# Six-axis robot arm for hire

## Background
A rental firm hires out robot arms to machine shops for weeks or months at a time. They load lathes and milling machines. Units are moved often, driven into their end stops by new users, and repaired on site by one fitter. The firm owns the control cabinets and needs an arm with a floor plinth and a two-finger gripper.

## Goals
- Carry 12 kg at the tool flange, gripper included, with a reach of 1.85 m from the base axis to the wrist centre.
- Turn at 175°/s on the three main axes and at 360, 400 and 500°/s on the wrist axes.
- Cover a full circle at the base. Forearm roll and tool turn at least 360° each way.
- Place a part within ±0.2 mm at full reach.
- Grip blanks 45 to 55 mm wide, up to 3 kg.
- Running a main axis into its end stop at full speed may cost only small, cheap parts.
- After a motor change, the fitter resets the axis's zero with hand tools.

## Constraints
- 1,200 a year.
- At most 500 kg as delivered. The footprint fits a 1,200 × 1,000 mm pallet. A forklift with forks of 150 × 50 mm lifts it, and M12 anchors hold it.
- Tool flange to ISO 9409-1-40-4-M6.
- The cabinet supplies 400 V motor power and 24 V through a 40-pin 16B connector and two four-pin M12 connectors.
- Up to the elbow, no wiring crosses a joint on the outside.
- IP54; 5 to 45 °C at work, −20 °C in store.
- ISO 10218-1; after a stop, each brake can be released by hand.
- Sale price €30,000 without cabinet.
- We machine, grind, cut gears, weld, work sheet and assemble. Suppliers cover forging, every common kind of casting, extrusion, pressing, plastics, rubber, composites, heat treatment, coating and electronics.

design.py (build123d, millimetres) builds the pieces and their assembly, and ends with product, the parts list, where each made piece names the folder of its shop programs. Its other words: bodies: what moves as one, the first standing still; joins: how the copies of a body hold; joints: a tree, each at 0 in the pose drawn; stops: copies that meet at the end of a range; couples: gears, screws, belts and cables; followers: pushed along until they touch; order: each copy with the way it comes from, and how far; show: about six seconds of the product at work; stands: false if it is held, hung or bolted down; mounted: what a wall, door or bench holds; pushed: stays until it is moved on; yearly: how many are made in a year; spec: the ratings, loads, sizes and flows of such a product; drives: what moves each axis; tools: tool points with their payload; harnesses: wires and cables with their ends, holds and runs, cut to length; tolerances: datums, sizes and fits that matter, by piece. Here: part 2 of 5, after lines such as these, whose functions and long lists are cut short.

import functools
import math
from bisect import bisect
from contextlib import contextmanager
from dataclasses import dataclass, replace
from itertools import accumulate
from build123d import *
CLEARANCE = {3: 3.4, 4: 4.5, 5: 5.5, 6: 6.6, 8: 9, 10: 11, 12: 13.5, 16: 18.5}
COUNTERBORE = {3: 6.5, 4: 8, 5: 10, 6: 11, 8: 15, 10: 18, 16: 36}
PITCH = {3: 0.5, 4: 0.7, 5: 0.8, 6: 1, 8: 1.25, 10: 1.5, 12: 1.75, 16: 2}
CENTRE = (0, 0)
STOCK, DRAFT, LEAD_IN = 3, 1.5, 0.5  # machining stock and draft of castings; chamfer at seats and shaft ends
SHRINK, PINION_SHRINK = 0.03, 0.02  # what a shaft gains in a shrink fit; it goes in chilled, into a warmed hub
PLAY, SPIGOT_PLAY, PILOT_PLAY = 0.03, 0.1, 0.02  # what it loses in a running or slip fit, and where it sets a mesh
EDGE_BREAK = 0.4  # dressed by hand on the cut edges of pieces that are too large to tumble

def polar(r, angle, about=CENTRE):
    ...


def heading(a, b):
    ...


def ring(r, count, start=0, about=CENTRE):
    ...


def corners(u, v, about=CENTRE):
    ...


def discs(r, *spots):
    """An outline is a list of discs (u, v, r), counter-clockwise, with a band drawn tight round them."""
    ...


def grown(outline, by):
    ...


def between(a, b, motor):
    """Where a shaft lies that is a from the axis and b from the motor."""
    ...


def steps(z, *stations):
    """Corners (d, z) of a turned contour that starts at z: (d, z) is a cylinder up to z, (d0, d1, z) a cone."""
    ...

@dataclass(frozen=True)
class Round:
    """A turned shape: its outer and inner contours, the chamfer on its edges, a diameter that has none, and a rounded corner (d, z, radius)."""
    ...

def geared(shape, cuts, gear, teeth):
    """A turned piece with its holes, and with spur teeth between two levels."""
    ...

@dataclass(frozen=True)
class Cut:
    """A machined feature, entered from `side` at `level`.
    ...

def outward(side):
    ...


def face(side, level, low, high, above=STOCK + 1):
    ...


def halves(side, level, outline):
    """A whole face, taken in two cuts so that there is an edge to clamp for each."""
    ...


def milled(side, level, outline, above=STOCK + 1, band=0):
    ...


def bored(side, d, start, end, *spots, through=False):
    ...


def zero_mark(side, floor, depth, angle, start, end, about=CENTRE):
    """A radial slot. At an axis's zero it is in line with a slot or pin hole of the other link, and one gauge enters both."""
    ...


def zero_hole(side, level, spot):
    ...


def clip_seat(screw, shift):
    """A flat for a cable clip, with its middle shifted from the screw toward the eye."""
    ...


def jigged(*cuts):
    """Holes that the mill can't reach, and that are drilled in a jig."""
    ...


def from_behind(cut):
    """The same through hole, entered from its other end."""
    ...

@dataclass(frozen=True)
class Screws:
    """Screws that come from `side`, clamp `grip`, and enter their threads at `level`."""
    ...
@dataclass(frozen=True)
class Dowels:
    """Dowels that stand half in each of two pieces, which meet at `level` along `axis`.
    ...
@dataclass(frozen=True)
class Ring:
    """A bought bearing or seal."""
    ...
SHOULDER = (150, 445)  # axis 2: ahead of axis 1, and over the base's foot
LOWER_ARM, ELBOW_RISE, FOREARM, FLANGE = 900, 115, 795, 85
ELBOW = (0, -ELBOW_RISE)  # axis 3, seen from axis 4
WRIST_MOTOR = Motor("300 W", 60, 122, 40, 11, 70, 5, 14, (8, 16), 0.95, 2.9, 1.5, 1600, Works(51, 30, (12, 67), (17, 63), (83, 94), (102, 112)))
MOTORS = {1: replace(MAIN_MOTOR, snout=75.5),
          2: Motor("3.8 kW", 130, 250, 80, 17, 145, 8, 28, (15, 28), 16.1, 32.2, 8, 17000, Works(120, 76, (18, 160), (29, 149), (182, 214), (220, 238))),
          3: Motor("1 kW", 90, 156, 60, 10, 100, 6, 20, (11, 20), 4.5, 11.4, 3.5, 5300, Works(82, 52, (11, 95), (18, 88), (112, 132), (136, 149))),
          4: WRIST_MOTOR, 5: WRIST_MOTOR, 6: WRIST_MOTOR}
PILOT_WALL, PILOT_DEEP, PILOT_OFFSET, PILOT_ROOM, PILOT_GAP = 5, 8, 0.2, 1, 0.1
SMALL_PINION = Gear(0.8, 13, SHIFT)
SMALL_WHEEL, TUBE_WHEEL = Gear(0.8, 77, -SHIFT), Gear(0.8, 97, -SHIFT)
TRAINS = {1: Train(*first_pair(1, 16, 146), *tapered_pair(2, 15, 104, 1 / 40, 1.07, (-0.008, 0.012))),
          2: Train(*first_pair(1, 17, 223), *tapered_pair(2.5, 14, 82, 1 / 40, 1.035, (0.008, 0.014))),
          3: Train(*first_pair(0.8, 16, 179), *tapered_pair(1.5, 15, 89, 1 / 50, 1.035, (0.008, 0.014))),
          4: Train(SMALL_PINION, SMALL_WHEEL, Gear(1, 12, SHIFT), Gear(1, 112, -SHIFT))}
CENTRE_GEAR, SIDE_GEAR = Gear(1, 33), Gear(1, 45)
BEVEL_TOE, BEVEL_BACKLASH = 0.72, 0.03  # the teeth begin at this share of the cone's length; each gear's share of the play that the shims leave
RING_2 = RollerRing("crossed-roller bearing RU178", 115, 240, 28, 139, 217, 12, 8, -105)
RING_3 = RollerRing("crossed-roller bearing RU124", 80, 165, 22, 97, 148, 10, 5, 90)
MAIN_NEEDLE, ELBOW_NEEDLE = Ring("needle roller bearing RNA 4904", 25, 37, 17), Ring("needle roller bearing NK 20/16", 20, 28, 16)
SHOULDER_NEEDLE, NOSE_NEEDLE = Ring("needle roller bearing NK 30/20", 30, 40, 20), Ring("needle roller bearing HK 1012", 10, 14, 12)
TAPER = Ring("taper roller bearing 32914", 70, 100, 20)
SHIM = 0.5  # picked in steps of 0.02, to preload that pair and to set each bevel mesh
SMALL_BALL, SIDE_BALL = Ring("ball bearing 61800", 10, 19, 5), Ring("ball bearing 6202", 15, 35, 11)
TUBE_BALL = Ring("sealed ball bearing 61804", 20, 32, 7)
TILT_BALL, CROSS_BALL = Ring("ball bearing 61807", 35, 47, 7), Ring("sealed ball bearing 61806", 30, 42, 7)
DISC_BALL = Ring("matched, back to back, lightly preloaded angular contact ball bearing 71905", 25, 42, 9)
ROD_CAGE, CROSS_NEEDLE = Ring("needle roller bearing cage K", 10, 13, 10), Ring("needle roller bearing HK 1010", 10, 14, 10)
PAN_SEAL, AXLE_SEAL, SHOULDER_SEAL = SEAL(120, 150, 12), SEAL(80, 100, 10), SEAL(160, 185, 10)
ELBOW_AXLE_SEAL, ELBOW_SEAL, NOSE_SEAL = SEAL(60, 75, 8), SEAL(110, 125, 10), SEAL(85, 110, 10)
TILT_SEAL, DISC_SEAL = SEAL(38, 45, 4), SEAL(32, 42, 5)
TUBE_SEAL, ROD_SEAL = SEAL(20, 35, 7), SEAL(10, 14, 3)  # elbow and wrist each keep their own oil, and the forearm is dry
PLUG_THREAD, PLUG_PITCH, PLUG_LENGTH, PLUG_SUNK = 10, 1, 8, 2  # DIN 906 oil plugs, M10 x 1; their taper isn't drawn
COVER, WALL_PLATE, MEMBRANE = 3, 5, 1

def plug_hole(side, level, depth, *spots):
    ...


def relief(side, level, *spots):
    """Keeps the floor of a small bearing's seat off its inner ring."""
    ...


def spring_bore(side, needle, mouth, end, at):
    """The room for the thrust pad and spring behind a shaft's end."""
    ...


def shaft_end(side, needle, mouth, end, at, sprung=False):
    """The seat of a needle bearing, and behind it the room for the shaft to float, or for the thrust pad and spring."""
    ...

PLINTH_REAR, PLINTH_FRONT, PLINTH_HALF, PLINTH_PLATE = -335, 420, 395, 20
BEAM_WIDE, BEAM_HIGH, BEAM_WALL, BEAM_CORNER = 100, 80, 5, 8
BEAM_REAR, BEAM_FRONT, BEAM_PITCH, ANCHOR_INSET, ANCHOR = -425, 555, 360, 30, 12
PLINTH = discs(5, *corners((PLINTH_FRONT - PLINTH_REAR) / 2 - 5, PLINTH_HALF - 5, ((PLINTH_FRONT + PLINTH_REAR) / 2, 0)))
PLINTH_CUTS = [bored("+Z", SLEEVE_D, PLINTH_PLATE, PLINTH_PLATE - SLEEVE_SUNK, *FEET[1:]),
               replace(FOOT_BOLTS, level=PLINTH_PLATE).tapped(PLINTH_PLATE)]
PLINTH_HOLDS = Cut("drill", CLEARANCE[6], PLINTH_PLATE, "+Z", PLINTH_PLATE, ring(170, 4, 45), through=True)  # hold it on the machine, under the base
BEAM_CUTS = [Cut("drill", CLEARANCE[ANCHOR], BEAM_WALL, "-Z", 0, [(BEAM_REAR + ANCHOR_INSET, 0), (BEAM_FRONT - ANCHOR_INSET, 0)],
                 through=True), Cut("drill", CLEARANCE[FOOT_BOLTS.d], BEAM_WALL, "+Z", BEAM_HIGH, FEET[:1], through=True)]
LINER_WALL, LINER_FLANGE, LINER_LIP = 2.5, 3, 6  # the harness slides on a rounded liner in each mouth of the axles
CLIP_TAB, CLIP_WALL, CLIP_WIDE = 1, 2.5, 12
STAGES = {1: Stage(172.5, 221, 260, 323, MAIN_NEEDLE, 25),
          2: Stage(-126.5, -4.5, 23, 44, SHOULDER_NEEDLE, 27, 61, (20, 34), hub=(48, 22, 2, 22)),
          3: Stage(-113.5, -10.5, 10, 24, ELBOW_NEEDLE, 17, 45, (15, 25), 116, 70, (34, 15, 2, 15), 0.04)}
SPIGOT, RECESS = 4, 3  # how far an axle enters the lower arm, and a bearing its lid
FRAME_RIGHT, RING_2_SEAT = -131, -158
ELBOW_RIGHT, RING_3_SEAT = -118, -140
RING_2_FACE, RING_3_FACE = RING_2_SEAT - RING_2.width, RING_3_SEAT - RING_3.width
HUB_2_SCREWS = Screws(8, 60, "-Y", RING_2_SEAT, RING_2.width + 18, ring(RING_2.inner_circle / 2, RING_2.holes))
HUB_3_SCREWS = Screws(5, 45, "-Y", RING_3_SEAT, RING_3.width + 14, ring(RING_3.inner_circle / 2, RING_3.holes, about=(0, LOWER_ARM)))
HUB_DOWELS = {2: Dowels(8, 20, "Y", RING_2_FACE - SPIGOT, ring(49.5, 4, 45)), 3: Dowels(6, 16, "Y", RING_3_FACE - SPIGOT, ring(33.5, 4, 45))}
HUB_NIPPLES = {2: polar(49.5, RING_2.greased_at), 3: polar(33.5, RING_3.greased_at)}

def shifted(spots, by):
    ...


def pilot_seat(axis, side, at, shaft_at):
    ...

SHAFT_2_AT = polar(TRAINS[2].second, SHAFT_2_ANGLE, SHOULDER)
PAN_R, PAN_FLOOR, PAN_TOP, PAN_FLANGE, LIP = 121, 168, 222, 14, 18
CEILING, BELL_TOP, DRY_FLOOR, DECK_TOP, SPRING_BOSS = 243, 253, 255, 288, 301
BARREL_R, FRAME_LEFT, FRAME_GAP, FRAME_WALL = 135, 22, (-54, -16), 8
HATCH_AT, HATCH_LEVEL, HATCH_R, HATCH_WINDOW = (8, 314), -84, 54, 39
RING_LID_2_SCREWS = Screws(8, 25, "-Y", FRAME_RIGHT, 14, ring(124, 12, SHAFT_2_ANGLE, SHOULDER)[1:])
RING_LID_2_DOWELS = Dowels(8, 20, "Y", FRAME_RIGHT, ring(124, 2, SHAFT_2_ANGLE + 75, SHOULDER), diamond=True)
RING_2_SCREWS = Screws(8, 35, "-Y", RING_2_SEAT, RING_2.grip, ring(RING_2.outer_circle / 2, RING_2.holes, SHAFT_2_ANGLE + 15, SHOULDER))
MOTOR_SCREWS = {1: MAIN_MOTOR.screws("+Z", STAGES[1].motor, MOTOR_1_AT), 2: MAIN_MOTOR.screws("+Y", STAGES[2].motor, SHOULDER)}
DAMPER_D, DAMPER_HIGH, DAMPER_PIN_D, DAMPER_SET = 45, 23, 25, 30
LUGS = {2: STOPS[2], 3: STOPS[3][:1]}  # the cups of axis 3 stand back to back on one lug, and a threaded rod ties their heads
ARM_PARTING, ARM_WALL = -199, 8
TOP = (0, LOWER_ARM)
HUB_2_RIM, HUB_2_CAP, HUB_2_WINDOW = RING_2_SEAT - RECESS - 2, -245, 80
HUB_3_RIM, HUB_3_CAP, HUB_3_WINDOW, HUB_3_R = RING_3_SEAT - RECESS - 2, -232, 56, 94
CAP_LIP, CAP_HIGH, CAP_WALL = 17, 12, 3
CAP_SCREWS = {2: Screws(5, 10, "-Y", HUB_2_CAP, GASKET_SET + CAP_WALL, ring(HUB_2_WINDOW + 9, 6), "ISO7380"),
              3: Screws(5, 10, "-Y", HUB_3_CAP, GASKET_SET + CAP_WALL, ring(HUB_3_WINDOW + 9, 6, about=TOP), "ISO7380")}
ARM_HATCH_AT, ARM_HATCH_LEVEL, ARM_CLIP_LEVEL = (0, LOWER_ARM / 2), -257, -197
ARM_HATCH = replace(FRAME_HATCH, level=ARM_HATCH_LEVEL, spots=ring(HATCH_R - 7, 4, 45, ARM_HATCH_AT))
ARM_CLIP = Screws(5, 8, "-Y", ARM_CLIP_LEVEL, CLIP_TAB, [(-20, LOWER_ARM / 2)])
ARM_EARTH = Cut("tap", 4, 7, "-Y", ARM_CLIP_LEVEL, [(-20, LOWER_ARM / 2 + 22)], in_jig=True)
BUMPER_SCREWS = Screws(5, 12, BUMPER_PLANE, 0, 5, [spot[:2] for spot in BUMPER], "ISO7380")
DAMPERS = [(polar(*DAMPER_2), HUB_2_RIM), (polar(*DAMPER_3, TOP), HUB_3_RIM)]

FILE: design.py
ARM_CUTS = [
    *[milled("-Y", level, discs(window + CAP_LIP + 3, at), 10, band=CAP_LIP + 5)
      for level, window, at in ((HUB_2_CAP, HUB_2_WINDOW, CENTRE), (HUB_3_CAP, HUB_3_WINDOW, TOP))],
    milled("-Y", ARM_HATCH_LEVEL, discs(HATCH_R + 3, ARM_HATCH_AT), band=20), CAP_SCREWS[2].tapped(), CAP_SCREWS[3].tapped(),
    ARM_HATCH.tapped(), ARM_CLIP.tapped(), ARM_EARTH, replace(BUMPER_SCREWS, level=1).tapped(ARM_WALL + 2),
    milled("-Y", ARM_PARTING + 20, discs(10, (-18, -BARREL_R - 8.5), (18, -BARREL_R - 8.5)), 36),  # takes off the gate
    milled("-Y", HUB_2_SCREWS.seat, discs(HUB_2_WINDOW - 2), band=46),
    milled("-Y", HUB_3_SCREWS.seat, discs(HUB_3_WINDOW - 2, TOP), band=30),
    milled("+Y", RING_2_FACE, discs(RING_2.race / 2), band=40), bored("+Y", RING_2.bore, RING_2_FACE, RING_2_FACE - SPIGOT),
    milled("+Y", RING_3_FACE, discs(RING_3.race / 2, TOP), band=30), bored("+Y", RING_3.bore, RING_3_FACE, RING_3_FACE - SPIGOT, TOP),
    from_behind(HUB_2_SCREWS.holes(HUB_2_SCREWS.grip - RING_2.width)), from_behind(HUB_3_SCREWS.holes(HUB_3_SCREWS.grip - RING_3.width)),
    *[cut for axis, at, screws in ((2, CENTRE, HUB_2_SCREWS), (3, TOP, HUB_3_SCREWS)) for pins in [HUB_DOWELS[axis]] for cut in (
        replace(pins, spots=shifted(pins.spots, at)).holes("+", pins.level - screws.seat),
        Cut("drill", 9, pins.level - screws.seat, "+Y", pins.level, shifted([HUB_NIPPLES[axis]], at), through=True))],
    zero_hole("+X", BARREL_R - 1, (HUB_2_RIM - 6, 0)), zero_hole("+Z", LOWER_ARM + HUB_3_R - 1, (0, HUB_3_RIM - 6)),
    *[bored("+Y", DAMPER_PIN_D, level, level - DAMPER_SET, at) for at, level in DAMPERS]]

# ---------------------------------------------------------------- elbow

SHAFT_3_ANGLE = -35
SHAFT_3_AT = polar(TRAINS[3].second, SHAFT_3_ANGLE, ELBOW)
ELBOW_LEFT, ELBOW_GAP, ELBOW_WALL, TUNNEL_3, LID_FACE, LID_3_BOSS = 9, (-57, -21), 7, 24, 19, 53
HOOD_REAR, MOTOR_WALL, GEAR_ROOM, ELBOW_FRONT, ELBOW_DECK, DECK_UNDER = -112, 60, (75, 150), 170, -22, -39
# the section of gear case and hood, across the forearm
SECTION = discs(15, (90.5, -45), (88, 72), (64, 97), (0, 99), (-64, 97), (-88, 72), (-90.5, -45), (0, -47.5))
HOOD_WALL, HOOD_EDGE, HOOD_FILLET = 3, 12, 1.5
HOOD_LEAN, HOOD_WELL, BULGE_WELL = 3, 6, 5.5  # how far the hood leans in its mould; the radii of the floors of the screws' wells
CREASE = [(-80, 56), (-18, 16)]
BULGE_FOOT = [(50, -94, 30), (-66, -74, 30), (-46, -140, 40), (52, -165, 44)]  # the cover of motor 3: on its lid, and at its end
BULGE_END = [(44.5, -90, 24), (-62, -76, 24), (-34, -138, 26), (34.5, -146, 26)]
BULGE_Y = 186
ELBOW_FIN = [(*SHAFT_3_AT, 88), (50, -94, 31), (-66, -74, 31), (-46, -140, 41)]
ELBOW_FIRST = [(*SHAFT_3_AT, 76), (*ELBOW, 36)]
ELBOW_BARREL = [(*ELBOW, 92), (*SHAFT_3_AT, 25)]
ELBOW_CHEEK = [(*SHAFT_3_AT, 28), (70, -50, 22), (-80, -54, 28), (*ELBOW, 92.5)]
CHAMBER_3 = [(*ELBOW, 73), (*SHAFT_3_AT, 16)]
WRIST_MOTOR_Z = 10
MOTORS_AT = {4: (20, 72), **{axis: (way * math.sqrt((SMALL_PINION.radius + wheel.radius) ** 2 - WRIST_MOTOR_Z ** 2), WRIST_MOTOR_Z)
                            for axis, way, wheel in ((5, 1, TUBE_WHEEL), (6, -1, SMALL_WHEEL))}}
SHAFT_4_AT = between(TRAINS[4].second, TRAINS[4].first, MOTORS_AT[4])
MOTOR_SCREWS |= {3: MOTORS[3].screws("+Y", STAGES[3].motor, ELBOW),
                 **{axis: WRIST_MOTOR.screws("-X", MOTOR_WALL, at) for axis, at in MOTORS_AT.items()}}
MOTOR_LID_3_SCREWS = Screws(5, 12, "+Y", ELBOW_LEFT, 4.5,
                            [*[polar(82, angle, SHAFT_3_AT) for angle in (20, -25, -70, -115)], (-38, -166), (-70, -110),
                             (-20, -62), (24, -67)])
MOTOR_LID_3_DOWELS = Dowels(5, 12, "Y", ELBOW_LEFT, [polar(82, -48, SHAFT_3_AT), (-62, -140)], diamond=True)
RING_LID_3_SCREWS = Screws(6, 25, "-Y", ELBOW_RIGHT, 15, ring(83, 10, SHAFT_3_ANGLE, ELBOW)[1:])
RING_LID_3_DOWELS = Dowels(6, 16, "Y", ELBOW_RIGHT, ring(84, 2, SHAFT_3_ANGLE + 54, ELBOW), diamond=True)
RING_3_SCREWS = Screws(5, 25, "-Y", RING_3_SEAT, RING_3.grip, ring(RING_3.outer_circle / 2, RING_3.holes, SHAFT_3_ANGLE + 18, ELBOW))
DECK_CLAMP_AT, DECK_CLAMP_D = (-84, -41), 30
DUCT_X, DUCT_Y, DUCT_Z, DUCT_D = -73, -13, -67, 20  # where two holes meet, that lead motor 3's wires from the hood into its cover
DUCT = [Cut("spot", DUCT_D, ELBOW_DECK - DUCT_Z + 11, "+Z", ELBOW_DECK, [(DUCT_X, DUCT_Y)]),
        Cut("spot", DUCT_D - 1, ELBOW_LEFT - DUCT_Y, "+Y", ELBOW_LEFT, [(DUCT_X, DUCT_Z)])]
LEAD_AT, LEAD_BORE, LEAD_THREAD = (-76, 74), 10, 16  # the dry way for the control unit's cable, through the gear case
HOOD_POSTS, HOOD_POST, BULGE_POSTS, BULGE_POST = corners(60, 86, (-25, 0)), 100, [(54.5, -108), (-58, -92)], 150
MOTOR_PAD_3 = discs(9, *sorted(BULGE_POSTS + MOTOR_SCREWS[3].spots, key=lambda spot: heading(ELBOW, spot)))
POST_FLATS, POST_STUD = 8, 8
HOOD_SCREWS = Screws(5, 12, "+Z", ELBOW_DECK + HOOD_POST, HOOD_WALL, HOOD_POSTS)
BULGE_SCREWS = Screws(5, 12, "+Y", STAGES[3].motor + BULGE_POST, HOOD_WALL, BULGE_POSTS)
ELBOW_MOUTH, NOSE_SPIGOT, NOSE_COLLAR, NOSE_ROOT, NOSE_END = 144, 148, 178, 195, 295
NOSE_SCREWS = Screws(6, 30, "+X", ELBOW_FRONT, 18, ring(82, 8, 22.5))
NOSE_DOWELS = Dowels(6, 16, "X", ELBOW_FRONT, [(82, 0)])
UNIT_LEVEL, UNIT_AT, UNIT_SIZE = 108, (88, 8), (156, 114, 42)  # the gripper's control unit
UNIT_SCREWS = Screws(5, 12, "+Y", UNIT_LEVEL, 3, corners(30, 36, (116, 8)))
# the gear room's filler, level and drain plugs, and the plug of axis 3's final stage
ELBOW_PLUGS = plug_hole("+X", ELBOW_FRONT, ELBOW_FRONT - GEAR_ROOM[1], (58, 95), (82, 76), (89, -44))
BARREL_3_PLUG = plug_hole("-Z", ELBOW[1] - ELBOW_BARREL[0][2], 20, (0, -100))
SHAFT_4_ENDS = (GEAR_ROOM[0], ELBOW_FRONT - RECESS)
WRIST_MOTOR_SEATS = bored("-X", WRIST_MOTOR.pilot, MOTOR_WALL, GEAR_ROOM[0], *MOTORS_AT.values(), through=True)
ELBOW_CUTS = [
    milled("-Y", ELBOW_RIGHT, grown(ELBOW_BARREL, 1), STOCK, band=23), RING_LID_3_SCREWS.tapped(), RING_LID_3_DOWELS.holes("-"),
    bored("-Y", ELBOW_AXLE_SEAL.outer, ELBOW_GAP[0] - 10, ELBOW_GAP[0] - 2, ELBOW),
    milled("+Y", ELBOW_LEFT, grown(ELBOW_FIN, 0.5), STOCK), MOTOR_LID_3_SCREWS.tapped(), MOTOR_LID_3_DOWELS.holes("+"),
    UNIT_SCREWS.tapped(),
    Cut("spot", TUNNEL_3, 54, "+Y", ELBOW_GAP[1] + 5, [SHAFT_3_AT]), bored("-Y", ELBOW_NEEDLE.seat, ELBOW_GAP[0] - 10, STAGES[3].neck, SHAFT_3_AT),
    face("+X", ELBOW_FRONT, (-108, -92), (108, 116)), bored("+X", NOSE_SPIGOT, ELBOW_FRONT, ELBOW_FRONT - SPIGOT), NOSE_SCREWS.tapped(),
    NOSE_DOWELS.holes("+"),
    Cut("ream", SMALL_BALL.seat, SMALL_BALL.width, "+X", GEAR_ROOM[0], [SHAFT_4_AT]),
    ELBOW_PLUGS, BARREL_3_PLUG, Cut("tap", LEAD_THREAD, 11, "+X", ELBOW_FRONT, [LEAD_AT], pitch=1.5),
    face("+Z", ELBOW_DECK, (HOOD_REAR - 4, -108), (MOTOR_WALL - 4.5, 108), STOCK + 2),
    bored("+Z", DECK_CLAMP_D, ELBOW_DECK, DECK_UNDER - 12, DECK_CLAMP_AT),
    *DUCT, Cut("tap", 5, POST_STUD + 1.5, "+Z", ELBOW_DECK, HOOD_POSTS),
    face("-X", MOTOR_WALL, (-108, ELBOW_DECK), (108, 116), 4.5), WRIST_MOTOR_SEATS,
    *jigged(*[MOTOR_SCREWS[axis].tapped() for axis in MOTORS_AT], Cut("drill", LEAD_BORE, 99, "-X", MOTOR_WALL, [LEAD_AT], through=True))]
LID_3_PLUG = plug_hole("+Y", LID_FACE, LID_FACE - ELBOW_LEFT, polar(60, -50, SHAFT_3_AT))
MOTOR_3_THREAD = 10.5  # ends short of the oil room
MOTOR_LID_3_CUTS = [
    *halves("-Y", ELBOW_LEFT, ELBOW_FIN), bored("-Y", MOTORS[3].pilot + PILOT_ROOM, ELBOW_LEFT, STAGES[3].motor, ELBOW, through=True),
    spring_bore("-Y", ELBOW_NEEDLE, ELBOW_LEFT, STAGES[3].end, SHAFT_3_AT), from_behind(MOTOR_LID_3_SCREWS.holes()),
    MOTOR_LID_3_DOWELS.holes("-", LID_FACE - ELBOW_LEFT),
    Cut("drill", DUCT_D, LID_FACE - ELBOW_LEFT, "-Y", ELBOW_LEFT, [(DUCT_X, DUCT_Z)], through=True),
    milled("+Y", STAGES[3].motor, grown(MOTOR_PAD_3, 2)), pilot_seat(3, "+Y", ELBOW, SHAFT_3_AT),
    replace(MOTOR_SCREWS[3].tapped(), depth=MOTOR_3_THREAD),
    MOTOR_LID_3_SCREWS.sunk(LID_FACE - MOTOR_LID_3_SCREWS.seat + 7),
    Cut("tap", 5, POST_STUD + 1.5, "+Y", STAGES[3].motor, BULGE_POSTS), LID_3_PLUG]

AXLE_ENDS = {axis: level - LINER_FLANGE for axis, level in ((1, DRY_FLOOR), (2, FRAME_GAP[0]), (3, ELBOW_GAP[0]))}
# The diameters on which the lips of the seals run on the three axles. Only these are hardened; one zone takes both in
SEAL_TRACKS = {1: ([PAN_SEAL.bore - SPIGOT_PLAY, AXLE_SEAL.bore], PAN_FLOOR - 14, AXLE_ENDS[1]),
               2: ([SHOULDER_SEAL.bore, AXLE_SEAL.bore], RING_2_SEAT + 6, AXLE_ENDS[2]),
               3: ([ELBOW_SEAL.bore, ELBOW_AXLE_SEAL.bore], RING_3_SEAT + 6, AXLE_ENDS[3])}


def ring_lid_cuts(axis):
    at, shaft, inner, seat, bearing, seal, screws, dowels, ring_screws = {
        2: (SHOULDER, SHAFT_2_AT, FRAME_RIGHT, RING_2_SEAT, RING_2, SHOULDER_SEAL, RING_LID_2_SCREWS, RING_LID_2_DOWELS, RING_2_SCREWS),
        3: (ELBOW, SHAFT_3_AT, ELBOW_RIGHT, RING_3_SEAT, RING_3, ELBOW_SEAL, RING_LID_3_SCREWS, RING_LID_3_DOWELS, RING_3_SCREWS)}[axis]
    mark = {2: zero_hole("+X", at[0] + BARREL_R - 0.5, (seat + RECESS, at[1])),
            3: zero_hole("+Z", at[1] + ELBOW_BARREL[0][2] - 0.5, (0, seat + RECESS))}[axis]
    reach = math.ceil(max(max(abs(u - at[0]), abs(v - at[1])) + r for stop in LUGS[axis] for u, v, r in stop.lug())) + 1
    return [face("+Y", inner, (at[0] - reach, at[1] - reach), (at[0] + reach, at[1] + reach)),
            *shaft_end("+Y", STAGES[axis].needle, inner, STAGES[axis].foot, shaft),
            dowels.holes("+"), from_behind(screws.holes()),
            bored("-Y", bearing.seat, seat - RECESS, seat, at), bored("-Y", seal.outer, seat, seat + 3 + seal.width, at),
            screws.sunk(screws.seat - seat + RECESS), ring_screws.tapped(), mark]


# ---------------------------------------------------------------- axis 4 and forearm

TAPERS = (184, 262)  # where the two bearings begin
WHEEL_4_X, WHEEL_4_WIDE, TUBE_REAR = 150, 14, 98
WRIST_FACE = FOREARM - 190
NOSE = Round(steps(ELBOW_FRONT - RECESS, (NOSE_SPIGOT - SPIGOT_PLAY, ELBOW_FRONT), (NOSE_COLLAR, NOSE_ROOT), (152, 142, NOSE_END - 4),
                   (142, 136, NOSE_END)),
             steps(ELBOW_FRONT - RECESS, (TAPER.seat, TAPERS[0] + TAPER.width), (93, TAPERS[1]), (TAPER.seat, NOSE_END - 12),
                   (NOSE_SEAL.outer, NOSE_END)))
NOSE_CLIP = Screws(5, 10, "-Y", -73, CLIP_TAB, [(-4, 214)], "ISO7380")  # one of the tool lead's four clips
NOSE_CUTS = [bored("-Z", NOSE_NEEDLE.seat, SHAFT_4_ENDS[1], SHAFT_4_ENDS[1] + NOSE_NEEDLE.width, SHAFT_4_AT),
             replace(NOSE_DOWELS, axis="Z").holes("-"), from_behind(replace(NOSE_SCREWS, side="+Z").holes()),
             replace(NOSE_SCREWS, side="+Z").sunk(NOSE_ROOT - NOSE_SCREWS.seat),
             milled("-Z", NOSE_ROOT, discs(5, (0, NOSE_COLLAR / 2 + 2), (0, NOSE_COLLAR / 2 + 6)), NOSE_ROOT - ELBOW_FRONT),
             zero_mark("+Z", NOSE_END - 8, 8, 90, 66, 74), clip_seat(NOSE_CLIP, (6, 4)), NOSE_CLIP.tapped()]
FOREARM_REAR, FOREARM_FRONT, FOREARM_BORE, WRIST_PILOT = TAPERS[0] - SPIGOT, WRIST_FACE + SPIGOT, 28, 44
TUBE_SEALS = (WHEEL_4_X + TUBE_SEAL.width + LEAD_IN, FOREARM_FRONT - TUBE_SEAL.width - LEAD_IN)  # the floors of their seats
TUBE_BEARING = TUBE_SEALS[1] - 1.5 - TUBE_BALL.width
FOREARM_SHAPE = Round(steps(FOREARM_REAR, (TAPER.journal, TAPERS[1] + TAPER.width), (NOSE_SEAL.bore, NOSE_END + 1), (134, 299),
                            (134, 98, 322), (98, 92, 336), (92, 74, 548),
                            (74, 98, 572), (98, WRIST_FACE), (WRIST_PILOT - PILOT_PLAY, FOREARM_FRONT)),
                      steps(FOREARM_REAR, (TUBE_BALL.seat, FOREARM_REAR + TUBE_BALL.width), (FOREARM_BORE, TUBE_BEARING),
                            (TUBE_BALL.seat, TUBE_SEALS[1]), (TUBE_SEAL.outer, FOREARM_FRONT)))
FOREARM_HOLLOW = steps(FOREARM_REAR - STOCK, (FOREARM_BORE, 205), (FOREARM_BORE, 50, 225), (50, 285), (50, 74, 320), (74, 58, 548),
                       (58, FOREARM_BORE, 585), (FOREARM_BORE, FOREARM_FRONT + STOCK))
WHEEL_4_SCREWS = Screws(6, 40, "-Z", FOREARM_REAR, FOREARM_REAR - WHEEL_4_X, ring(26, 6))
WHEEL_4_DOWELS = Dowels(5, 12, "Z", FOREARM_REAR, [polar(26, 30)])
WRIST_SCREWS = Screws(6, 25, "-Z", WRIST_FACE, 15, corners(23, 36))
WRIST_DOWEL = Dowels(6, 16, "Z", WRIST_FACE, [(40, 0)])
FOREARM_CLIP = replace(NOSE_CLIP, side="+Y", level=36.5, spots=[(-4, 510)])
FOREARM_CUTS = [WHEEL_4_SCREWS.tapped(), WHEEL_4_DOWELS.holes("-"), *jigged(from_behind(WRIST_SCREWS.holes()), WRIST_DOWEL.holes("+")),
                clip_seat(FOREARM_CLIP, (4, -4)), FOREARM_CLIP.tapped(8),
                zero_mark("+Y", 64, 4, 90, NOSE_END - 1, NOSE_END + 9),
                *[milled(side, outward(side) * 30, discs(4, *corners(10, 19, (u, WRIST_SCREWS.seat - 23))), 20) for side in ("+Y", "-Y")
                  for u in (-27, 27)]]
WHEEL_4 = geared(Round(steps(WHEEL_4_X, (TRAINS[4].final.tip, WHEEL_4_X + WHEEL_4_WIDE), (80, TAPERS[0] - SHIM)),
                       steps(WHEEL_4_X, (TUBE_SEAL.outer, TUBE_SEALS[0]), (FOREARM_BORE, FOREARM_REAR), (TAPER.journal + PLAY, TAPERS[0] - SHIM))),
           [from_behind(WHEEL_4_SCREWS.holes()), WHEEL_4_DOWELS.holes("+")], TRAINS[4].final, (WHEEL_4_X, WHEEL_4_X + WHEEL_4_WIDE))
ROD_D, TUBE_SEAT, SIDE_SEAT, SPUR_WIDE, SMALL_HUB, TUBE_HUB = 10, 18, 12, 8, 11, 16
SHAFT_4 = geared(Round(steps(SHAFT_4_ENDS[0] - SMALL_BALL.width, (SMALL_BALL.journal, SHAFT_4_ENDS[0]),
                             (ROD_D + SHRINK, SHAFT_4_ENDS[0] + SMALL_HUB), (13, 134), (9.8, WHEEL_4_X - 1),
                             (TRAINS[4].shaft.tip, SHAFT_4_ENDS[1] - 1), (NOSE_NEEDLE.bore - PLAY, SHAFT_4_ENDS[1] + NOSE_NEEDLE.width - 0.3))), [],
                 TRAINS[4].shaft, (WHEEL_4_X - 1, SHAFT_4_ENDS[1] - 1))


def spur(gear, bore, hub, length, start=0):
    """A small spur gear with its hub."""
    stations = [(hub, start), (gear.tip, start + SPUR_WIDE), (hub, length)]
    return geared(Round(steps(0, *stations[start == 0:2 + (length > start + SPUR_WIDE)]), steps(0, (bore, length)), 0.3), [], gear,
                  (start, start + SPUR_WIDE))


# ---------------------------------------------------------------- wrist, about its centre

FORK_REAR, FORK_R, FORK_HALF, FORK_GAP, FORK_MOUTH = -160, 52, 70, 27, 80
FORK_SECTION = discs(24, (45, 0), (44, 26), (-44, 26), (-45, 0), (-44, -26), (44, -26))
FORK_NECK = discs(12, (55, 0), (54, 32), (-54, 32), (-55, 0), (-54, -32), (54, -32))
LID_SECTION = discs(46, (3.6, 0), (3, 2), (-3, 2), (-3.6, 0), (-3, -2), (3, -2))
THROAT_REAR, THROAT_HALF, THROAT_FLOOR = -118, 36, 26
SIDE_Y, SPUR_FLOOR, SIDE_SHOULDER, SIDE_END, SIDE_HUB = CENTRE_GEAR.radius + SIDE_GEAR.radius, -136, -70, -44, 22
SIDES_AT = [(-SIDE_Y, 0), (SIDE_Y, 0)]
SIDE_FLOOR = FORK_REAR - SMALL_BALL.width - SHIM
TUBE_FRONT = FOREARM + FORK_REAR + 2 + SPUR_WIDE
ROD_SEAL_AT = TUBE_FRONT - ROD_SEAL.width - LEAD_IN

DRIVE_TUBE = Round(steps(TUBE_REAR, (TUBE_SEAT + SHRINK, TUBE_REAR + TUBE_HUB), (TUBE_BALL.journal, FOREARM_REAR + TUBE_BALL.width),
                         (22, TUBE_BEARING),
                         (TUBE_BALL.journal, TUBE_FRONT - SPUR_WIDE), (TUBE_SEAT + SHRINK, TUBE_FRONT)),
                   steps(TUBE_REAR, (ROD_CAGE.outer + PLAY, TUBE_REAR + ROD_CAGE.width + 0.2), (12, ROD_SEAL_AT - ROD_CAGE.width - 0.2),
                         (ROD_CAGE.outer + PLAY, ROD_SEAL_AT), (ROD_SEAL.outer, TUBE_FRONT)), 0.3)
ROD_END_PLAY = 0.2
DRIVE_ROD = Round(steps(TUBE_REAR - SMALL_HUB, (ROD_D + SHRINK, TUBE_REAR), (ROD_D - PLAY, TUBE_FRONT),
                        (ROD_D + SHRINK, TUBE_FRONT + SPUR_WIDE + 2)))
TILT_HALF, TILT_R, TILT_FRONT, NOSE_D = 25, 51, 66, 68
TILT_BEARING_Y, BEVEL_FLOOR, END_CAP = SIDE_Y - TILT_BALL.width, 42, Ring("sealing end cap VK NBR", 0, 85, 8)
BEVEL_WEB, BEVEL_BACK, BEVEL_BORE, PINION_SHANK, PINION_REACH, CROSS_BACK, DISC_SEAT = 7, 14, 14, 11, 14, 19.5, 13
WRIST_LID_SCREWS = Screws(6, 35, "-X", FORK_REAR, 23, corners(8, 34))
WRIST_LID_DOWELS = Dowels(5, 12, "X", FORK_REAR, corners(50, 34)[::2], diamond=True)
FORK_PLUGS = [plug_hole(side, outward(side) * THROAT_FLOOR, 12, (-80, 0)) for side in ("+Z", "-Z")]  # filler and drain
# The bevels push trunnion and cross shaft outward: each has a shoulder behind its bearing, and a keeper plate holds that in the fork.
KEEPER, KEEPER_SPOTS = 2, corners(20.5, 20.5)
KEEPER_SCREWS = {side: Screws(3, 8, side, outward(side) * SIDE_Y, KEEPER, KEEPER_SPOTS, "ISO7380") for side in ("+Y", "-Y")}
WRIST_LID_CUTS = [
    milled("+X", FORK_REAR, grown(FORK_SECTION, 1)), bored("+X", SMALL_BALL.seat, FORK_REAR, SIDE_FLOOR, *SIDES_AT),
    relief("+X", SIDE_FLOOR, *SIDES_AT), WRIST_LID_DOWELS.holes("+"), from_behind(WRIST_LID_SCREWS.holes()),
    bored("+X", WRIST_PILOT, FORK_REAR, WRIST_FACE - FOREARM - STOCK, through=True),
    milled("-X", WRIST_FACE - FOREARM, grown(LID_SECTION, 1)), WRIST_LID_SCREWS.sunk(WRIST_LID_SCREWS.seat - WRIST_FACE + FOREARM),
    replace(WRIST_SCREWS, side="-X", level=WRIST_FACE - FOREARM).tapped(), replace(WRIST_DOWEL, axis="X", level=WRIST_FACE - FOREARM).holes("-")]
FORK_CLIP = replace(NOSE_CLIP, side="+Y", level=65.5, spots=[(-85, -20)])
FORK_CUTS = [
    *[cut for side in ("+Y", "-Y") for s in [outward(side)] for cut in (
        milled(side, s * FORK_HALF, discs(FORK_R), band=16), bored(side, END_CAP.outer, s * FORK_HALF, s * (FORK_HALF - END_CAP.width)),
        milled(side, s * SIDE_Y, discs(36), BEVEL_FLOOR - SIDE_Y + 1, band=20), bored(side, TILT_BALL.seat, s * SIDE_Y, s * TILT_BEARING_Y),
        bored(side, TILT_SEAL.outer, s * TILT_BEARING_Y, s * FORK_GAP, through=True), *jigged(KEEPER_SCREWS[side].tapped()))],
    milled("-X", FORK_REAR, grown(FORK_SECTION, 1)), bored("-X", SIDE_BALL.seat, SPUR_FLOOR, SIDE_SHOULDER + SIDE_BALL.width, *SIDES_AT),
    *[Cut("spot", d, depth, "-X", SIDE_SHOULDER + SIDE_BALL.width, SIDES_AT) for d, depth in ((28, 1), (18, 33))], WRIST_LID_SCREWS.tapped(),
    WRIST_LID_DOWELS.holes("-"), *FORK_PLUGS, zero_mark("-Z", 3 - TILT_R, 5, 90, FORK_GAP - 2, FORK_GAP + 7),
    clip_seat(FORK_CLIP, (-3, -6)), FORK_CLIP.tapped()]
SIDE_SHAFT = Round(steps(FORK_REAR - SMALL_BALL.width, (SMALL_BALL.journal, FORK_REAR), (SIDE_SEAT + SHRINK, FORK_REAR + SIDE_HUB),
                         (20, SIDE_SHOULDER), (SIDE_BALL.journal, SIDE_END)))
SIDE_SHAFT_CUTS = [Cut("ream", PINION_SHANK, PINION_REACH + 1, "+Z", SIDE_END)]
BEVEL_SPOTS, BEVEL_PINS = ([polar(12.5, way * angle) for way in (-1, 1) for angle in angles] for angles in ((80, 156), (118,)))
TRUNNION_SEAT, CROSS_SEAT, WHEEL_SEAT = 23, 19, SIDE_Y + BEVEL_WEB - SHIM
TRUNNION_SCREWS = Screws(5, 40, "-Y", -TRUNNION_SEAT, SIDE_Y + BEVEL_BACK - TRUNNION_SEAT, BEVEL_SPOTS)
CROSS_SCREWS = Screws(5, 16, "+Z", WHEEL_SEAT, SIDE_Y + BEVEL_BACK - WHEEL_SEAT, BEVEL_SPOTS)
TRUNNION_DOWELS, BEVEL_DOWELS = Dowels(5, 12, "Y", -TRUNNION_SEAT, BEVEL_PINS), Dowels(5, 12, "Z", WHEEL_SEAT, BEVEL_PINS)
WHEEL_SPACER = Round(steps(SIDE_Y, (38.5, WHEEL_SEAT)), steps(SIDE_Y, (TILT_BALL.bore + 0.1, WHEEL_SEAT)), 0.3)
STUB = (TILT_SEAL.bore, TILT_BEARING_Y), (TILT_BALL.journal, WHEEL_SEAT), (BEVEL_BORE - PILOT_PLAY, SIDE_Y + BEVEL_BACK)
TRUNNION = Round(steps(TRUNNION_SEAT, *STUB), edge=0.3)
TRUNNION_CUTS = [bored("-Z", CROSS_NEEDLE.seat, TRUNNION_SEAT, TRUNNION_SEAT + CROSS_NEEDLE.width),
                 Cut("drill", CLEARANCE[5], WHEEL_SEAT - TRUNNION_SEAT, "-Z", TRUNNION_SEAT, BEVEL_SPOTS, through=True),
                 from_behind(BEVEL_DOWELS.holes("+", WHEEL_SEAT - TRUNNION_SEAT))]
CROSS_SHAFT = Round(steps(1 - TRUNNION_SEAT - CROSS_NEEDLE.width, (ROD_D - PLAY, 10), (ROD_D + SHRINK, CROSS_BACK + SHIM),
                          (CROSS_BALL.journal, CROSS_SEAT + CROSS_BALL.width + 1), *STUB), edge=0.3)
CROSS_SHAFT_CUTS = [CROSS_SCREWS.tapped(), BEVEL_DOWELS.holes("+")]
DISC_BEARINGS, DISC_BACK = (24, 55), 76
CAP_FRONT = DISC_BACK - 1
# A screw clamps bevel, inner rings and inner spacer against the spindle's shoulder, and the cap clamps the outer rings and their spacer.
# The spacers are ground to one length together, which gives the matched pair its preload. These gaps take the rings' scatter
CAP_GAP, SPINDLE_GAP, SPINDLE_END = 0.3, 0.5, 13
SPINDLE_WASHER = Ring("hardened washer DIN 6340", 6.3, 17, 3)
SPINDLE_SCREW = Screws(6, 16, "-Z", SPINDLE_END, SPINDLE_GAP + SPINDLE_WASHER.width, [CENTRE], "ISO7380")
SEAL_CAP_SCREWS = Screws(3, 12, "+Z", TILT_FRONT, 5.5, ring(29, 6, 30))
# The tilt housing is filled with grease through one plug, and the old grease leaves by the other
TILT_PLUGS = jigged(*[Cut("tap", PLUG_THREAD, PLUG_LENGTH + 2 * PLUG_SUNK, side, -TILT_R, [at], pitch=PLUG_PITCH) for side, at in (("-Z", (8, 0)), ("-X", (14, 0)))])
TILT_CUTS = [
    milled("+X", TILT_FRONT, discs(NOSE_D / 2 + 1)), bored("+X", DISC_BALL.seat, TILT_FRONT, DISC_BEARINGS[0]),
    Cut("spot", 39, DISC_BEARINGS[0] - 7, "+X", DISC_BEARINGS[0]), Cut("spot", 11, 3, "+X", 7),
    replace(SEAL_CAP_SCREWS, side="+X").tapped(),
    bored("+Y", CROSS_BALL.seat, TILT_HALF, CROSS_SEAT), Cut("spot", 36, 10, "+Y", CROSS_SEAT),
    zero_mark("+Y", TILT_HALF - 9, 9, -90, TILT_R - 1, TILT_R + 2),
    bored("-Y", TILT_SEAL.bore + PILOT_PLAY, -TILT_HALF, -TRUNNION_SEAT), Cut("drill", 12, 33, "-Y", -TRUNNION_SEAT, through=True),
    TRUNNION_SCREWS.tapped(), TRUNNION_DOWELS.holes("-"), *TILT_PLUGS, *[replace(plug, kind="drill", size=6, depth=36) for plug in TILT_PLUGS]]
SEAL_CAP = Round(steps(TILT_FRONT - 2, (DISC_BALL.seat - PLAY, TILT_FRONT + CAP_GAP), (NOSE_D, CAP_FRONT)),
                 steps(TILT_FRONT - 2, (37, CAP_FRONT - 6), (DISC_SEAL.outer, CAP_FRONT)))
SEAL_CAP_CUTS = [SEAL_CAP_SCREWS.holes(), SEAL_CAP_SCREWS.sunk(CAP_FRONT - SEAL_CAP_SCREWS.seat),
                 zero_mark("+Z", CAP_FRONT - 2, 2, 180, 26, NOSE_D / 2 + 1)]
SPACER, INNER_SPACER = (Round(*(steps(DISC_BEARINGS[0] + DISC_BALL.width, (d, DISC_BEARINGS[1])) for d in sizes))
                        for sizes in ((DISC_BALL.outer - 0.1, 37), (30, DISC_BALL.bore + 0.1)))
# Tool flange to ISO 9409-1-40-4-M6
FLANGE_D, FLANGE_RECESS, FLANGE_CIRCLE = 50, 25, 40
TOOL_DISC = Round(steps(SPINDLE_END, (DISC_SEAT + SHRINK, DISC_BEARINGS[0] + SPINDLE_GAP), (DISC_BALL.journal, TILT_FRONT - 2), (29, TILT_FRONT),
                        (DISC_SEAL.bore, DISC_BACK), (FLANGE_D, FLANGE)))
TOOL_SCREWS = Screws(6, 16, "+Z", FLANGE, 8, ring(FLANGE_CIRCLE / 2, 4, 45))
TOOL_DOWELS = Dowels(6, 12, "Z", FLANGE, [polar(FLANGE_CIRCLE / 2, 90)])
TOOL_DISC_CUTS = [bored("+Z", FLANGE_RECESS, FLANGE, FLANGE - 6), TOOL_SCREWS.tapped(FLANGE - DISC_BACK),
                  TOOL_DOWELS.holes("+", FLANGE - DISC_BACK), *jigged(SPINDLE_SCREW.tapped()),
                  zero_mark("+Z", DISC_BACK - 0.5, FLANGE - DISC_BACK + 0.5, 180, FLANGE_D / 2 - 0.5, FLANGE_D / 2 + 2)]

# ---------------------------------------------------------------- gripper: z from the flange's face, fingers toward +y

BRACKET_HALF, BRACKET_FOOT, BRACKET_BACK, BRACKET_FRONT, BRACKET_LONG, BRACKET_TOE = 35, 8, -42, -22, 112, 28
BRACKET = [(BRACKET_BACK, 0), (BRACKET_TOE, 0), (BRACKET_TOE, BRACKET_FOOT), (BRACKET_FRONT, BRACKET_FOOT), (BRACKET_FRONT, BRACKET_LONG),
           (BRACKET_BACK, BRACKET_LONG)]
GRIPPER_Z, GRIPPER_SIZE, GRIPPER_NECK = 86, (128, 64, 72), 36
GRIPPER_FRONT = BRACKET_FRONT + GRIPPER_NECK + GRIPPER_SIZE[1]
JAW_AT, JAW_SIZE, JAW_STROKE = 42, (44, 34, 60), 12
GRIPPER_SCREWS = Screws(6, 30, "-Y", BRACKET_FRONT, BRACKET_FRONT - BRACKET_BACK, corners(22, 18, (0, GRIPPER_Z)))
# The tool lead's last clip is near the flange, so that the lead winds clear of the jaws
BRACKET_CLIP = replace(NOSE_CLIP, side="+X", level=BRACKET_HALF, spots=[((BRACKET_BACK + BRACKET_FRONT) / 2, 34)])
BRACKET_CUTS = [replace(TOOL_SCREWS, level=0).holes(), replace(TOOL_DOWELS, level=0).holes("-", BRACKET_FOOT),
                from_behind(GRIPPER_SCREWS.holes()), BRACKET_CLIP.tapped()]
FINGER = Round(steps(0, (20, 42), (20, 12, 46)), steps(0, (CLEARANCE[6], 20), (COUNTERBORE[6], 46)))
FINGER_SCREW = Screws(6, 30, "+Y", GRIPPER_FRONT + JAW_SIZE[1], 20, [(JAW_AT, GRIPPER_Z)])

# ---------------------------------------------------------------- boards and sockets, on the base's three plates

BOARD, BOARD_HOLE, BOARD_POST = 1.6, 3.2, 10
MEASURING_SIZE, MEASURING_HOLES = (78, 120), corners(34, 55)
SCREEN_EARTH = Cut("tap", 3, WALL_PLATE, "-Z", -BOARD_POST - BOARD, MEASURING_HOLES[:1])  # a stud on one of the board's screen pads
BRAKE_SIZE, BRAKE_HOLES, BRAKE_AT = (160, 44), corners(75, 17) + corners(22, 17), (0, -38)
BUTTONS, BUTTON_D, BUTTON_HOLE = [(22 * k - 55, 0) for k in range(6)], 7, 13
BUTTON_PANEL, GUARD_HOLE, GUARD_SPOTS = discs(5, *corners(75, 17)), 15, [(-72, 0), (72, 0)]  # each button lies down a well that only a fingertip enters
GUARD_SCREWS = Screws(4, 10, "+Z", WALL_PLATE, MEMBRANE + WALL_PLATE, shifted(GUARD_SPOTS, BRAKE_AT))
BRAKE_LABEL, BRAKE_LABEL_AT = discs(2, *corners(10, 20)), (94, -40)  # beside the guard
INLET_AT, INLET_WINDOW, SOCKETS, SOCKET_THREAD = (-24, 28), (43, 17.5), [(66, 44), (66, 12)], 16
PLATE_EARTH = Cut("tap", 4, WALL_PLATE, "-Z", 0, [(44, -2)], through=True)
INLET_SCREWS = Screws(4, 10, "+Z", WALL_PLATE, 5, corners(51.5, 16, INLET_AT))
BRAKE_OHMS = 60
BATTERY_D, BATTERY_LONG, BATTERY_CLIP_AT = 26, 50, (-22, 0)
BATTERY_SCREW = Screws(5, 6, "-Z", 0, CLIP_TAB, [BATTERY_CLIP_AT], "ISO7380")
MAIN_BUNDLE, ARM_BUNDLE, MOTOR_BUNDLE, LEAD_BUNDLE, TOOL_BUNDLE = 16, 13, 7, 7, 10
CONDUIT, CONDUIT_OUTER, GLAND_GRIP = 13, 17.5, 15  # the hose round the leads of motors 1 and 2
PLUG_D, PLUG_LONG, PLUG_NUT, GLAND_LONG = 26, 22, 23, 22
UNIT_LID = 2
UNIT_LID_SCREWS = Screws(3, 8, "+Z", UNIT_SIZE[2] - UNIT_LID, UNIT_LID, corners(UNIT_SIZE[0] / 2 - 11, UNIT_SIZE[1] / 2 - 11), "ISO7380")
UNIT_SOCKETS = [(50, 20), (15, 20)]  # on its underside: along it, and out from the elbow


def resolver_nets(axis):
    """The four pairs to a motor's resolver and winding sensor, and the drain wire of their screen."""
    return ["EXC_P", "EXC_N", f"SIN{axis}_P", f"SIN{axis}_N", f"COS{axis}_P", f"COS{axis}_N", f"TEMP{axis}", "GND", "SHIELD"]


# ---------------------------------------------------------------- features

def sheet(side, level=0):
    """The sketch plane at a level along an axis; (u, v) are the other two coordinates, in their order."""
    if isinstance(side, Plane):
        return side.offset(level)
    return {"X": Plane.YZ.offset(level), "Y": Plane.XZ.offset(-level), "Z": Plane.XY.offset(level)}[side[-1]]


def normal(side):
    return (sheet(side, 1).origin - sheet(side).origin) * outward(side)


def on(side, level, spot=CENTRE, turn=0):
    """A place on such a plane, with z pointing to that side and x turned from u toward v."""
    plane = sheet(side, level)
    u, v = polar(1, turn)
    return Plane(plane.from_local_coords(tuple(spot)), plane.x_dir * u + plane.y_dir * v, normal(side)).location


def band(outline):
    """The arcs (centre, radius, from, to) of an outline, counter-clockwise; straight lines join them."""
    if len(outline) == 1:
        return [(outline[0][:2], outline[0][2], 0, 360)]
    leave = [heading(a, b) - math.degrees(math.acos((a[2] - b[2]) / math.dist(a[:2], b[:2])))
             for a, b in zip(outline, outline[1:] + outline[:1])]
    return [(disc[:2], disc[2], leave[k - 1], leave[k - 1] + (leave[k] - leave[k - 1]) % 360) for k, disc in enumerate(outline)]


def drawn(outline):
    """The sketch of an outline."""
    with BuildSketch() as sketch:
        if len(outline) == 1:
            with Locations(outline[0][:2]):
                Circle(outline[0][2])
        else:
            arcs = [[polar(r, angle, centre) for angle in (a, (a + b) / 2, b)] for centre, r, a, b in band(outline)]
            with BuildLine():
                for last, arc in zip(arcs[-1:] + arcs, arcs):
                    Line(last[2], arc[0])
                    ThreePointArc(*arc)
            make_face()
    return sketch.sketch.face()


def polygon(points, radius=0):
    with BuildSketch() as sketch:
        Polygon(*[p[:2] for p in points], align=None)
        for u, v, *r in points:
            if r or radius:
                fillet(sketch.vertices().sort_by_distance((u, v, 0))[0], r[0] if r else radius)
    return sketch.sketch.face()


def pad(side, outline, start, end, draft=0, edge=0, far=None, both_edges=False, mode=Mode.ADD):
    """Extrudes an outline from one level to another. It narrows by the draft, or to the outline `far`; `edge` rounds the far end."""
    near = sheet(side, start) * drawn(outline)
    way = sheet(side, end).origin - sheet(side, start).origin
    with BuildPart() as feature:
        if draft or far:
            loft([near, sheet(side, end) * drawn(far or grown(outline, -way.length * math.tan(math.radians(draft))))], ruled=True)
        else:
            extrude(near, way.length, dir=way)
        if edge:
            ends = feature.faces().sort_by(Axis((0, 0, 0), way))
            fillet(ends[-1].edges() + (ends[0].edges() if both_edges else []), edge)
    add(feature.part, mode=mode)


def pocket(*sizes, **words):
    pad(*sizes, mode=Mode.SUBTRACT, **words)


def slab(side, points, start, end, radius=0, mode=Mode.ADD):
    """Extrudes a polygon from one level to another."""
    way = sheet(side, end).origin - sheet(side, start).origin
    extrude(sheet(side, start) * polygon(points, radius), way.length, dir=way, mode=mode)


def spin(points, place=Location(), mode=Mode.ADD):
    """Revolves a half section (r, z, corner radius if any)."""
    revolve(place * (Plane.XZ * polygon(points)), Axis(place), mode=mode)


def contours(shape):
    """The outer and inner contours of a turned shape as (r, z), with chamfers on their square outside corners, and the ends of the blend."""
    inner = list(shape.inner) or [(0, shape.outer[0][1]), (0, shape.outer[-1][1])]
    loop = [Vector(d / 2, z) for d, z in list(shape.outer) + inner[::-1]]
    broken = []
    for before, corner, after in zip(loop[-1:] + loop, loop, loop[1:] + loop[:1]):
        a, b = corner - before, after - corner
        size = min(shape.edge, a.length / 2.5, b.length / 2.5)
        square = corner.X not in (0, shape.sharp / 2) and size > 0.25 and a.normalized().cross(b.normalized()).Z > 0.99
        if shape.blend[2] and math.dist((2 * corner.X, corner.Y), shape.blend[:2]) < 0.3:
            square, size = True, shape.blend[2]
        broken.append([corner - a.normalized() * size, corner + b.normalized() * size] if square else [corner])
    flat = lambda part: [(round(p.X, 4), round(p.Y, 4)) for points in part for p in points]
    return flat(broken[:len(shape.outer)]), flat(broken[len(shape.outer):])[::-1]


def turned(shape, place=Location(), mode=Mode.ADD):
    outer, inner = contours(shape)
    points, (d, z, radius) = outer + inner[::-1], shape.blend
    if radius:
        k = next(k for k, point in enumerate(points) if abs(math.dist(point, (d / 2, z)) - radius) < 0.001)
        points[k:k + 2] = [(d / 2, z, radius)]
    spin(points, place, mode)


def pilot(cut):
    """The drill that goes before a tap or reamer: diameter and depth."""
    pitch = cut.pitch or PITCH.get(cut.size)
    d, more = {"tap": lambda: (round(cut.size - pitch + 0.01, 1), 2 * pitch), "ream": lambda: (round(cut.size - 0.2, 1), 1.5),
               "drill": lambda: (cut.size, 0)}[cut.kind]()
    return d, cut.depth + (0 if cut.through else more)


def cutters(cut):
    """The rooms that a machined feature takes away."""
    floor = cut.level - outward(cut.side) * cut.depth
    with BuildPart() as tool:
        if cut.kind == "face":
            (u0, v0), (u1, v1) = cut.size
            slab(cut.side, [(u0, v0), (u1, v0), (u1, v1), (u0, v1)], cut.level, floor)
        elif cut.kind == "mill":
            pad(cut.side, cut.size, cut.level, floor)
        elif cut.kind == "spigot":
            r = cut.size / 2
            spin([(r - LEAD_IN, 0), (r, -LEAD_IN), (r, -cut.depth), (r + cut.band, -cut.depth), (r + cut.band, 0)])
        else:
            r = cut.size / 2
            wall = [(r + LEAD_IN, 0), (r, -LEAD_IN)] if cut.kind == "seat" else [(r, 0)]
            wall += [(r, -cut.depth)]
            if cut.kind in ("tap", "ream") and not cut.through:
                d, depth = pilot(cut)
                to_the_point = cut.kind == "ream" and cut.in_jig  # the jig's reamer goes as deep as its drill
                wall[-1:] = [(r, -depth)] if to_the_point else [wall[-1], (d / 2, -cut.depth)]
                wall += [(d / 2, -depth)]
            point = wall[-1][0] * math.tan(math.radians(31 if cut.in_jig else 20)) if cut.kind in ("tap", "ream", "drill") and not cut.through else 0
            spin([(0, 0), *wall, (0, wall[-1][1] - point)])
    return [tool.part] if cut.kind in ("face", "mill") else [on(cut.side, cut.level, spot) * tool.part for spot in cut.spots]


def machine(cuts):
    """Cuts faces, pockets and seats one by one, then the spot faces, then the holes."""
    batches = [[cut] for cut in cuts if cut.kind in ("face", "mill", "seat", "spigot")]
    batches += [[cut for cut in cuts if cut.kind in kinds] for kinds in (["spot"], ["drill", "tap", "ream"])]
    for batch in filter(None, batches):
        add([solid for cut in batch for tool in cutters(cut) for solid in tool.solids()], mode=Mode.SUBTRACT, clean=False)


def flank(gear, backlash):
    """(radius, half the angle of the gap) at the root, and at the ends and middle of each arc of an involute flank."""
    module, teeth, shift, addendum = gear.module, gear.teeth, gear.shift, gear.addendum
    angle, r = math.radians(gear.angle), gear.radius
    base, root, top = r * math.cos(angle), r - module * (gear.dedendum - shift), r + module * (addendum + shift)
    involute = lambda a: math.tan(a) - a
    tooth = (module * (math.pi / 2 + 2 * shift * math.tan(angle)) - backlash) / (2 * r) + involute(angle)
    low = max(base, root)
    radii = [root] * (base > root) + [low + (top - low) * (k / 2 / gear.arcs) ** gear.arcs for k in range(2 * gear.arcs + 1)]
    return [(q, math.degrees(math.pi / teeth - tooth + involute(math.acos(min(base / q, 1))))) for q in radii]


def gap_edges(points, arcs=1):
    """The edges of one gap: down a flank, along the root and up the next flank."""
    up = len(points) - 2 * arcs - 1
    side = lambda first: [Edge.make_three_point_arc(*points[k:k + 3]) for k in range(first, first + 2 * arcs, 2)]
    return [*side(0), *(Edge.make_line(*points[k:k + 2]) for k in range(2 * arcs, up)), *side(up)]


def tooth_outline(gear, z, thinner):
    """All the teeth of a spur gear at one level, with a tooth on the x axis."""
    side = flank(gear, thinner)
    gaps = [[polar(r, (k + 0.5) * 360 / gear.teeth + way * half) for way in (-1, 1) for r, half in side[::way]] for k in range(gear.teeth)]
    edges = []
    for k, gap in enumerate(gaps):
        edges += [Edge.make_three_point_arc(gaps[k - 1][-1], polar(gear.tip / 2, k * 360 / gear.teeth), gap[0]), *gap_edges(gap, gear.arcs)]
    return Pos(0, 0, z) * Wire(edges)


def toothed(gear, start, end, run_out=0):
    """Gives a blank spur teeth between two levels. Tapered teeth have their nominal thickness midway."""
    rim, (slope, crown) = flank(gear, 0)[0][0] - gear.module / 4, gear.lead
    gain = gear.taper * (end - start) / 2 - slope
    near, far = (tooth_outline(gear, z, gear.backlash + 2 * crown + way * gain) for z, way in ((start, 1), (end, -1)))
    if run_out:  # the gaps run out through the fillet behind a pinion
        extrude(Face(Wire.make_circle(gear.tip, Plane.XY.offset(end)), [far]), run_out, dir=(0, 0, 1), mode=Mode.SUBTRACT)
    with BuildPart() as teeth:
        if gear.taper:
            middle = [Face(tooth_outline(gear, (start + end) / 2, 0))] if crown else []
            loft([Face(near), *middle, Face(far)], ruled=not crown, clean=False)
            pocket("Z", discs(rim), start, end)
        else:
            extrude(Face(near, [Wire.make_circle(rim, Plane.XY.offset(start))]), end - start, dir=(0, 0, 1))
    spin([(rim, start), (gear.tip, start), (gear.tip, end), (rim, end)], mode=Mode.SUBTRACT)
    add(teeth.part)


def bevel_point(gear, mate, share, height, across=0):
    """A point of a bevel gear whose apex is the origin: at a share of the cone's length, a height over the pitch cone."""
    cone = math.atan2(gear.teeth, mate.teeth)
    return Vector(gear.radius + height * math.cos(cone), across, mate.radius - height * math.sin(cone)) * share


def bevel_gap(gear, mate):
    """The corners (height, across) of a gap between bevel teeth, at their large end."""
    virtual = gear.teeth / math.cos(math.atan2(gear.teeth, mate.teeth))
    side = flank(replace(gear, teeth=virtual, addendum=gear.addendum + 0.05), BEVEL_BACKLASH)
    return [polar(r, way * half, (-gear.module * virtual / 2, 0)) for way in (-1, 1) for r, half in side[::way]]


def bevel_gaps(gear, mate):
    """The rooms between straight bevel teeth, with a tooth on the x axis."""
    gap, sections = bevel_gap(gear, mate), []
    for share in (0.5, 1.3):
        p = [bevel_point(gear, mate, share, *at) for at in gap]
        ridge = bevel_point(gear, mate, share, 3 * gear.module)
        sections.append(Wire([*gap_edges(p), Edge.make_line(p[-1], ridge), Edge.make_line(ridge, p[0])]))
    room = Solid.make_loft(sections, ruled=True)
    return [Rot(0, 0, (k + 0.5) * 360 / gear.teeth) * room for k in range(gear.teeth)]


def oval(z, half, near, far, parting, power=3.4):
    """A section of the lower arm at z: a full oval, `half` wide at the parting, that leans in by the draft on both sides."""
    edges = []
    for high in (near - parting, far - parting):
        lean = math.tan(math.radians(DRAFT)) * abs(high)
        turns = [k * math.pi / 400 for k in range(401)]
        rise = [math.sin(t) ** (2 / power) if 0 < k < 400 else 0 for k, t in enumerate(turns)]
        fine = [Vector((half - lean * r) * math.copysign(abs(math.cos(t)) ** (2 / power), math.cos(t)), parting + high * r, z)
                for t, r in zip(turns, rise)]
        run = [0, *accumulate((b - a).length for a, b in zip(fine, fine[1:]))]
        spots = [(bisect(run, run[-1] * k / 12) - 1, run[-1] * k / 12) for k in range(1, 12)]
        points = [fine[0], *(fine[i] + (fine[i + 1] - fine[i]) * ((s - run[i]) / (run[i + 1] - run[i])) for i, s in spots), fine[-1]]
        ways = [Vector(-lean, way * high, 0).normalized() * (run[-1] / 12) for way in (1, -1)]
        edges.append(Edge.make_spline(points, ways, parameters=list(range(13)), scale=False))
    return Face(Wire(edges))


def roof(z, turn=0, reach=400):
    """Takes away what lies above z, with a fall to both sides of y = 0 for the draft. It may be turned about y."""
    fall = reach * math.tan(math.radians(DRAFT))
    slab(Plane(Rot(0, turn, 0) * Plane.YZ.location),
         [(0, z), (reach, z - fall), (reach, z + reach), (-reach, z + reach), (-reach, z - fall)], -reach, reach, mode=Mode.SUBTRACT)


def lathe_piece(shape, cuts=(), gear=None, teeth=()):
    """A turned piece, with its holes, and with spur teeth between two levels."""
    with BuildPart() as piece:
        turned(shape)
        machine(cuts)
        if gear:
            toothed(gear, *teeth, shape.blend[2])
    return piece.part


def cast_piece(outside, core, cuts, rims=()):
    """A casting: what the pattern forms, less the core, then machined. `rims`: the sides and levels of the faces whose edges a hand meets."""
    with BuildPart() as piece:
        add(outside)
        if core:
            add(core, mode=Mode.SUBTRACT)
        machine(cuts)
        for side, level in rims:
            plane = sheet(side, level)
            flats = piece.faces().filter_by(plane).filter_by(lambda each: abs(plane.to_local_coords(each.center()).Z) < 0.01)
            rim = flats.sort_by(SortBy.AREA)[-1].outer_wire().edges()
            fillet([edge for edge in rim if not piece.part.is_inside(edge @ 0.5 + normal(side))], EDGE_BREAK)
    return piece.part


def flat_piece(outline, thickness, windows=(), cuts=()):
    """A piece cut from sheet, lying on z = 0."""
    with BuildPart() as piece:
        with BuildSketch():
            add(drawn(outline))
            for window in windows:
                add(drawn(window), mode=Mode.SUBTRACT)
        extrude(amount=thickness)
        machine(cuts)
    return piece.part


# ---------------------------------------------------------------- plinth and base

def make_plinth_plate():
    with BuildPart() as plate:
        pad("Z", PLINTH, 0, PLINTH_PLATE)
        chamfer(plate.edges().filter_by(Plane.XY), EDGE_BREAK)
        machine([PLINTH_HOLDS, *PLINTH_CUTS])
    return plate.part


def make_plinth_beam():
    with BuildPart() as beam:
        with BuildSketch(Plane.YZ.offset(BEAM_REAR)), Locations((0, BEAM_HIGH / 2)):
            RectangleRounded(BEAM_WIDE, BEAM_HIGH, BEAM_CORNER)
            RectangleRounded(BEAM_WIDE - 2 * BEAM_WALL, BEAM_HIGH - 2 * BEAM_WALL, BEAM_CORNER - BEAM_WALL, mode=Mode.SUBTRACT)
        extrude(amount=BEAM_FRONT - BEAM_REAR)
        slab("Y", [(BEAM_REAR, 0), (BEAM_FRONT, 0), (BEAM_FRONT - BEAM_HIGH, BEAM_HIGH), (BEAM_REAR + BEAM_HIGH, BEAM_HIGH)], -BEAM_WIDE,
             BEAM_WIDE, mode=Mode.INTERSECT)
        mitres = beam.faces().filter_by(lambda each: abs(each.normal_at().X) > 0.5)
        fillet(mitres.edges(), EDGE_BREAK / 2)
        machine(BEAM_CUTS)
    return beam.part
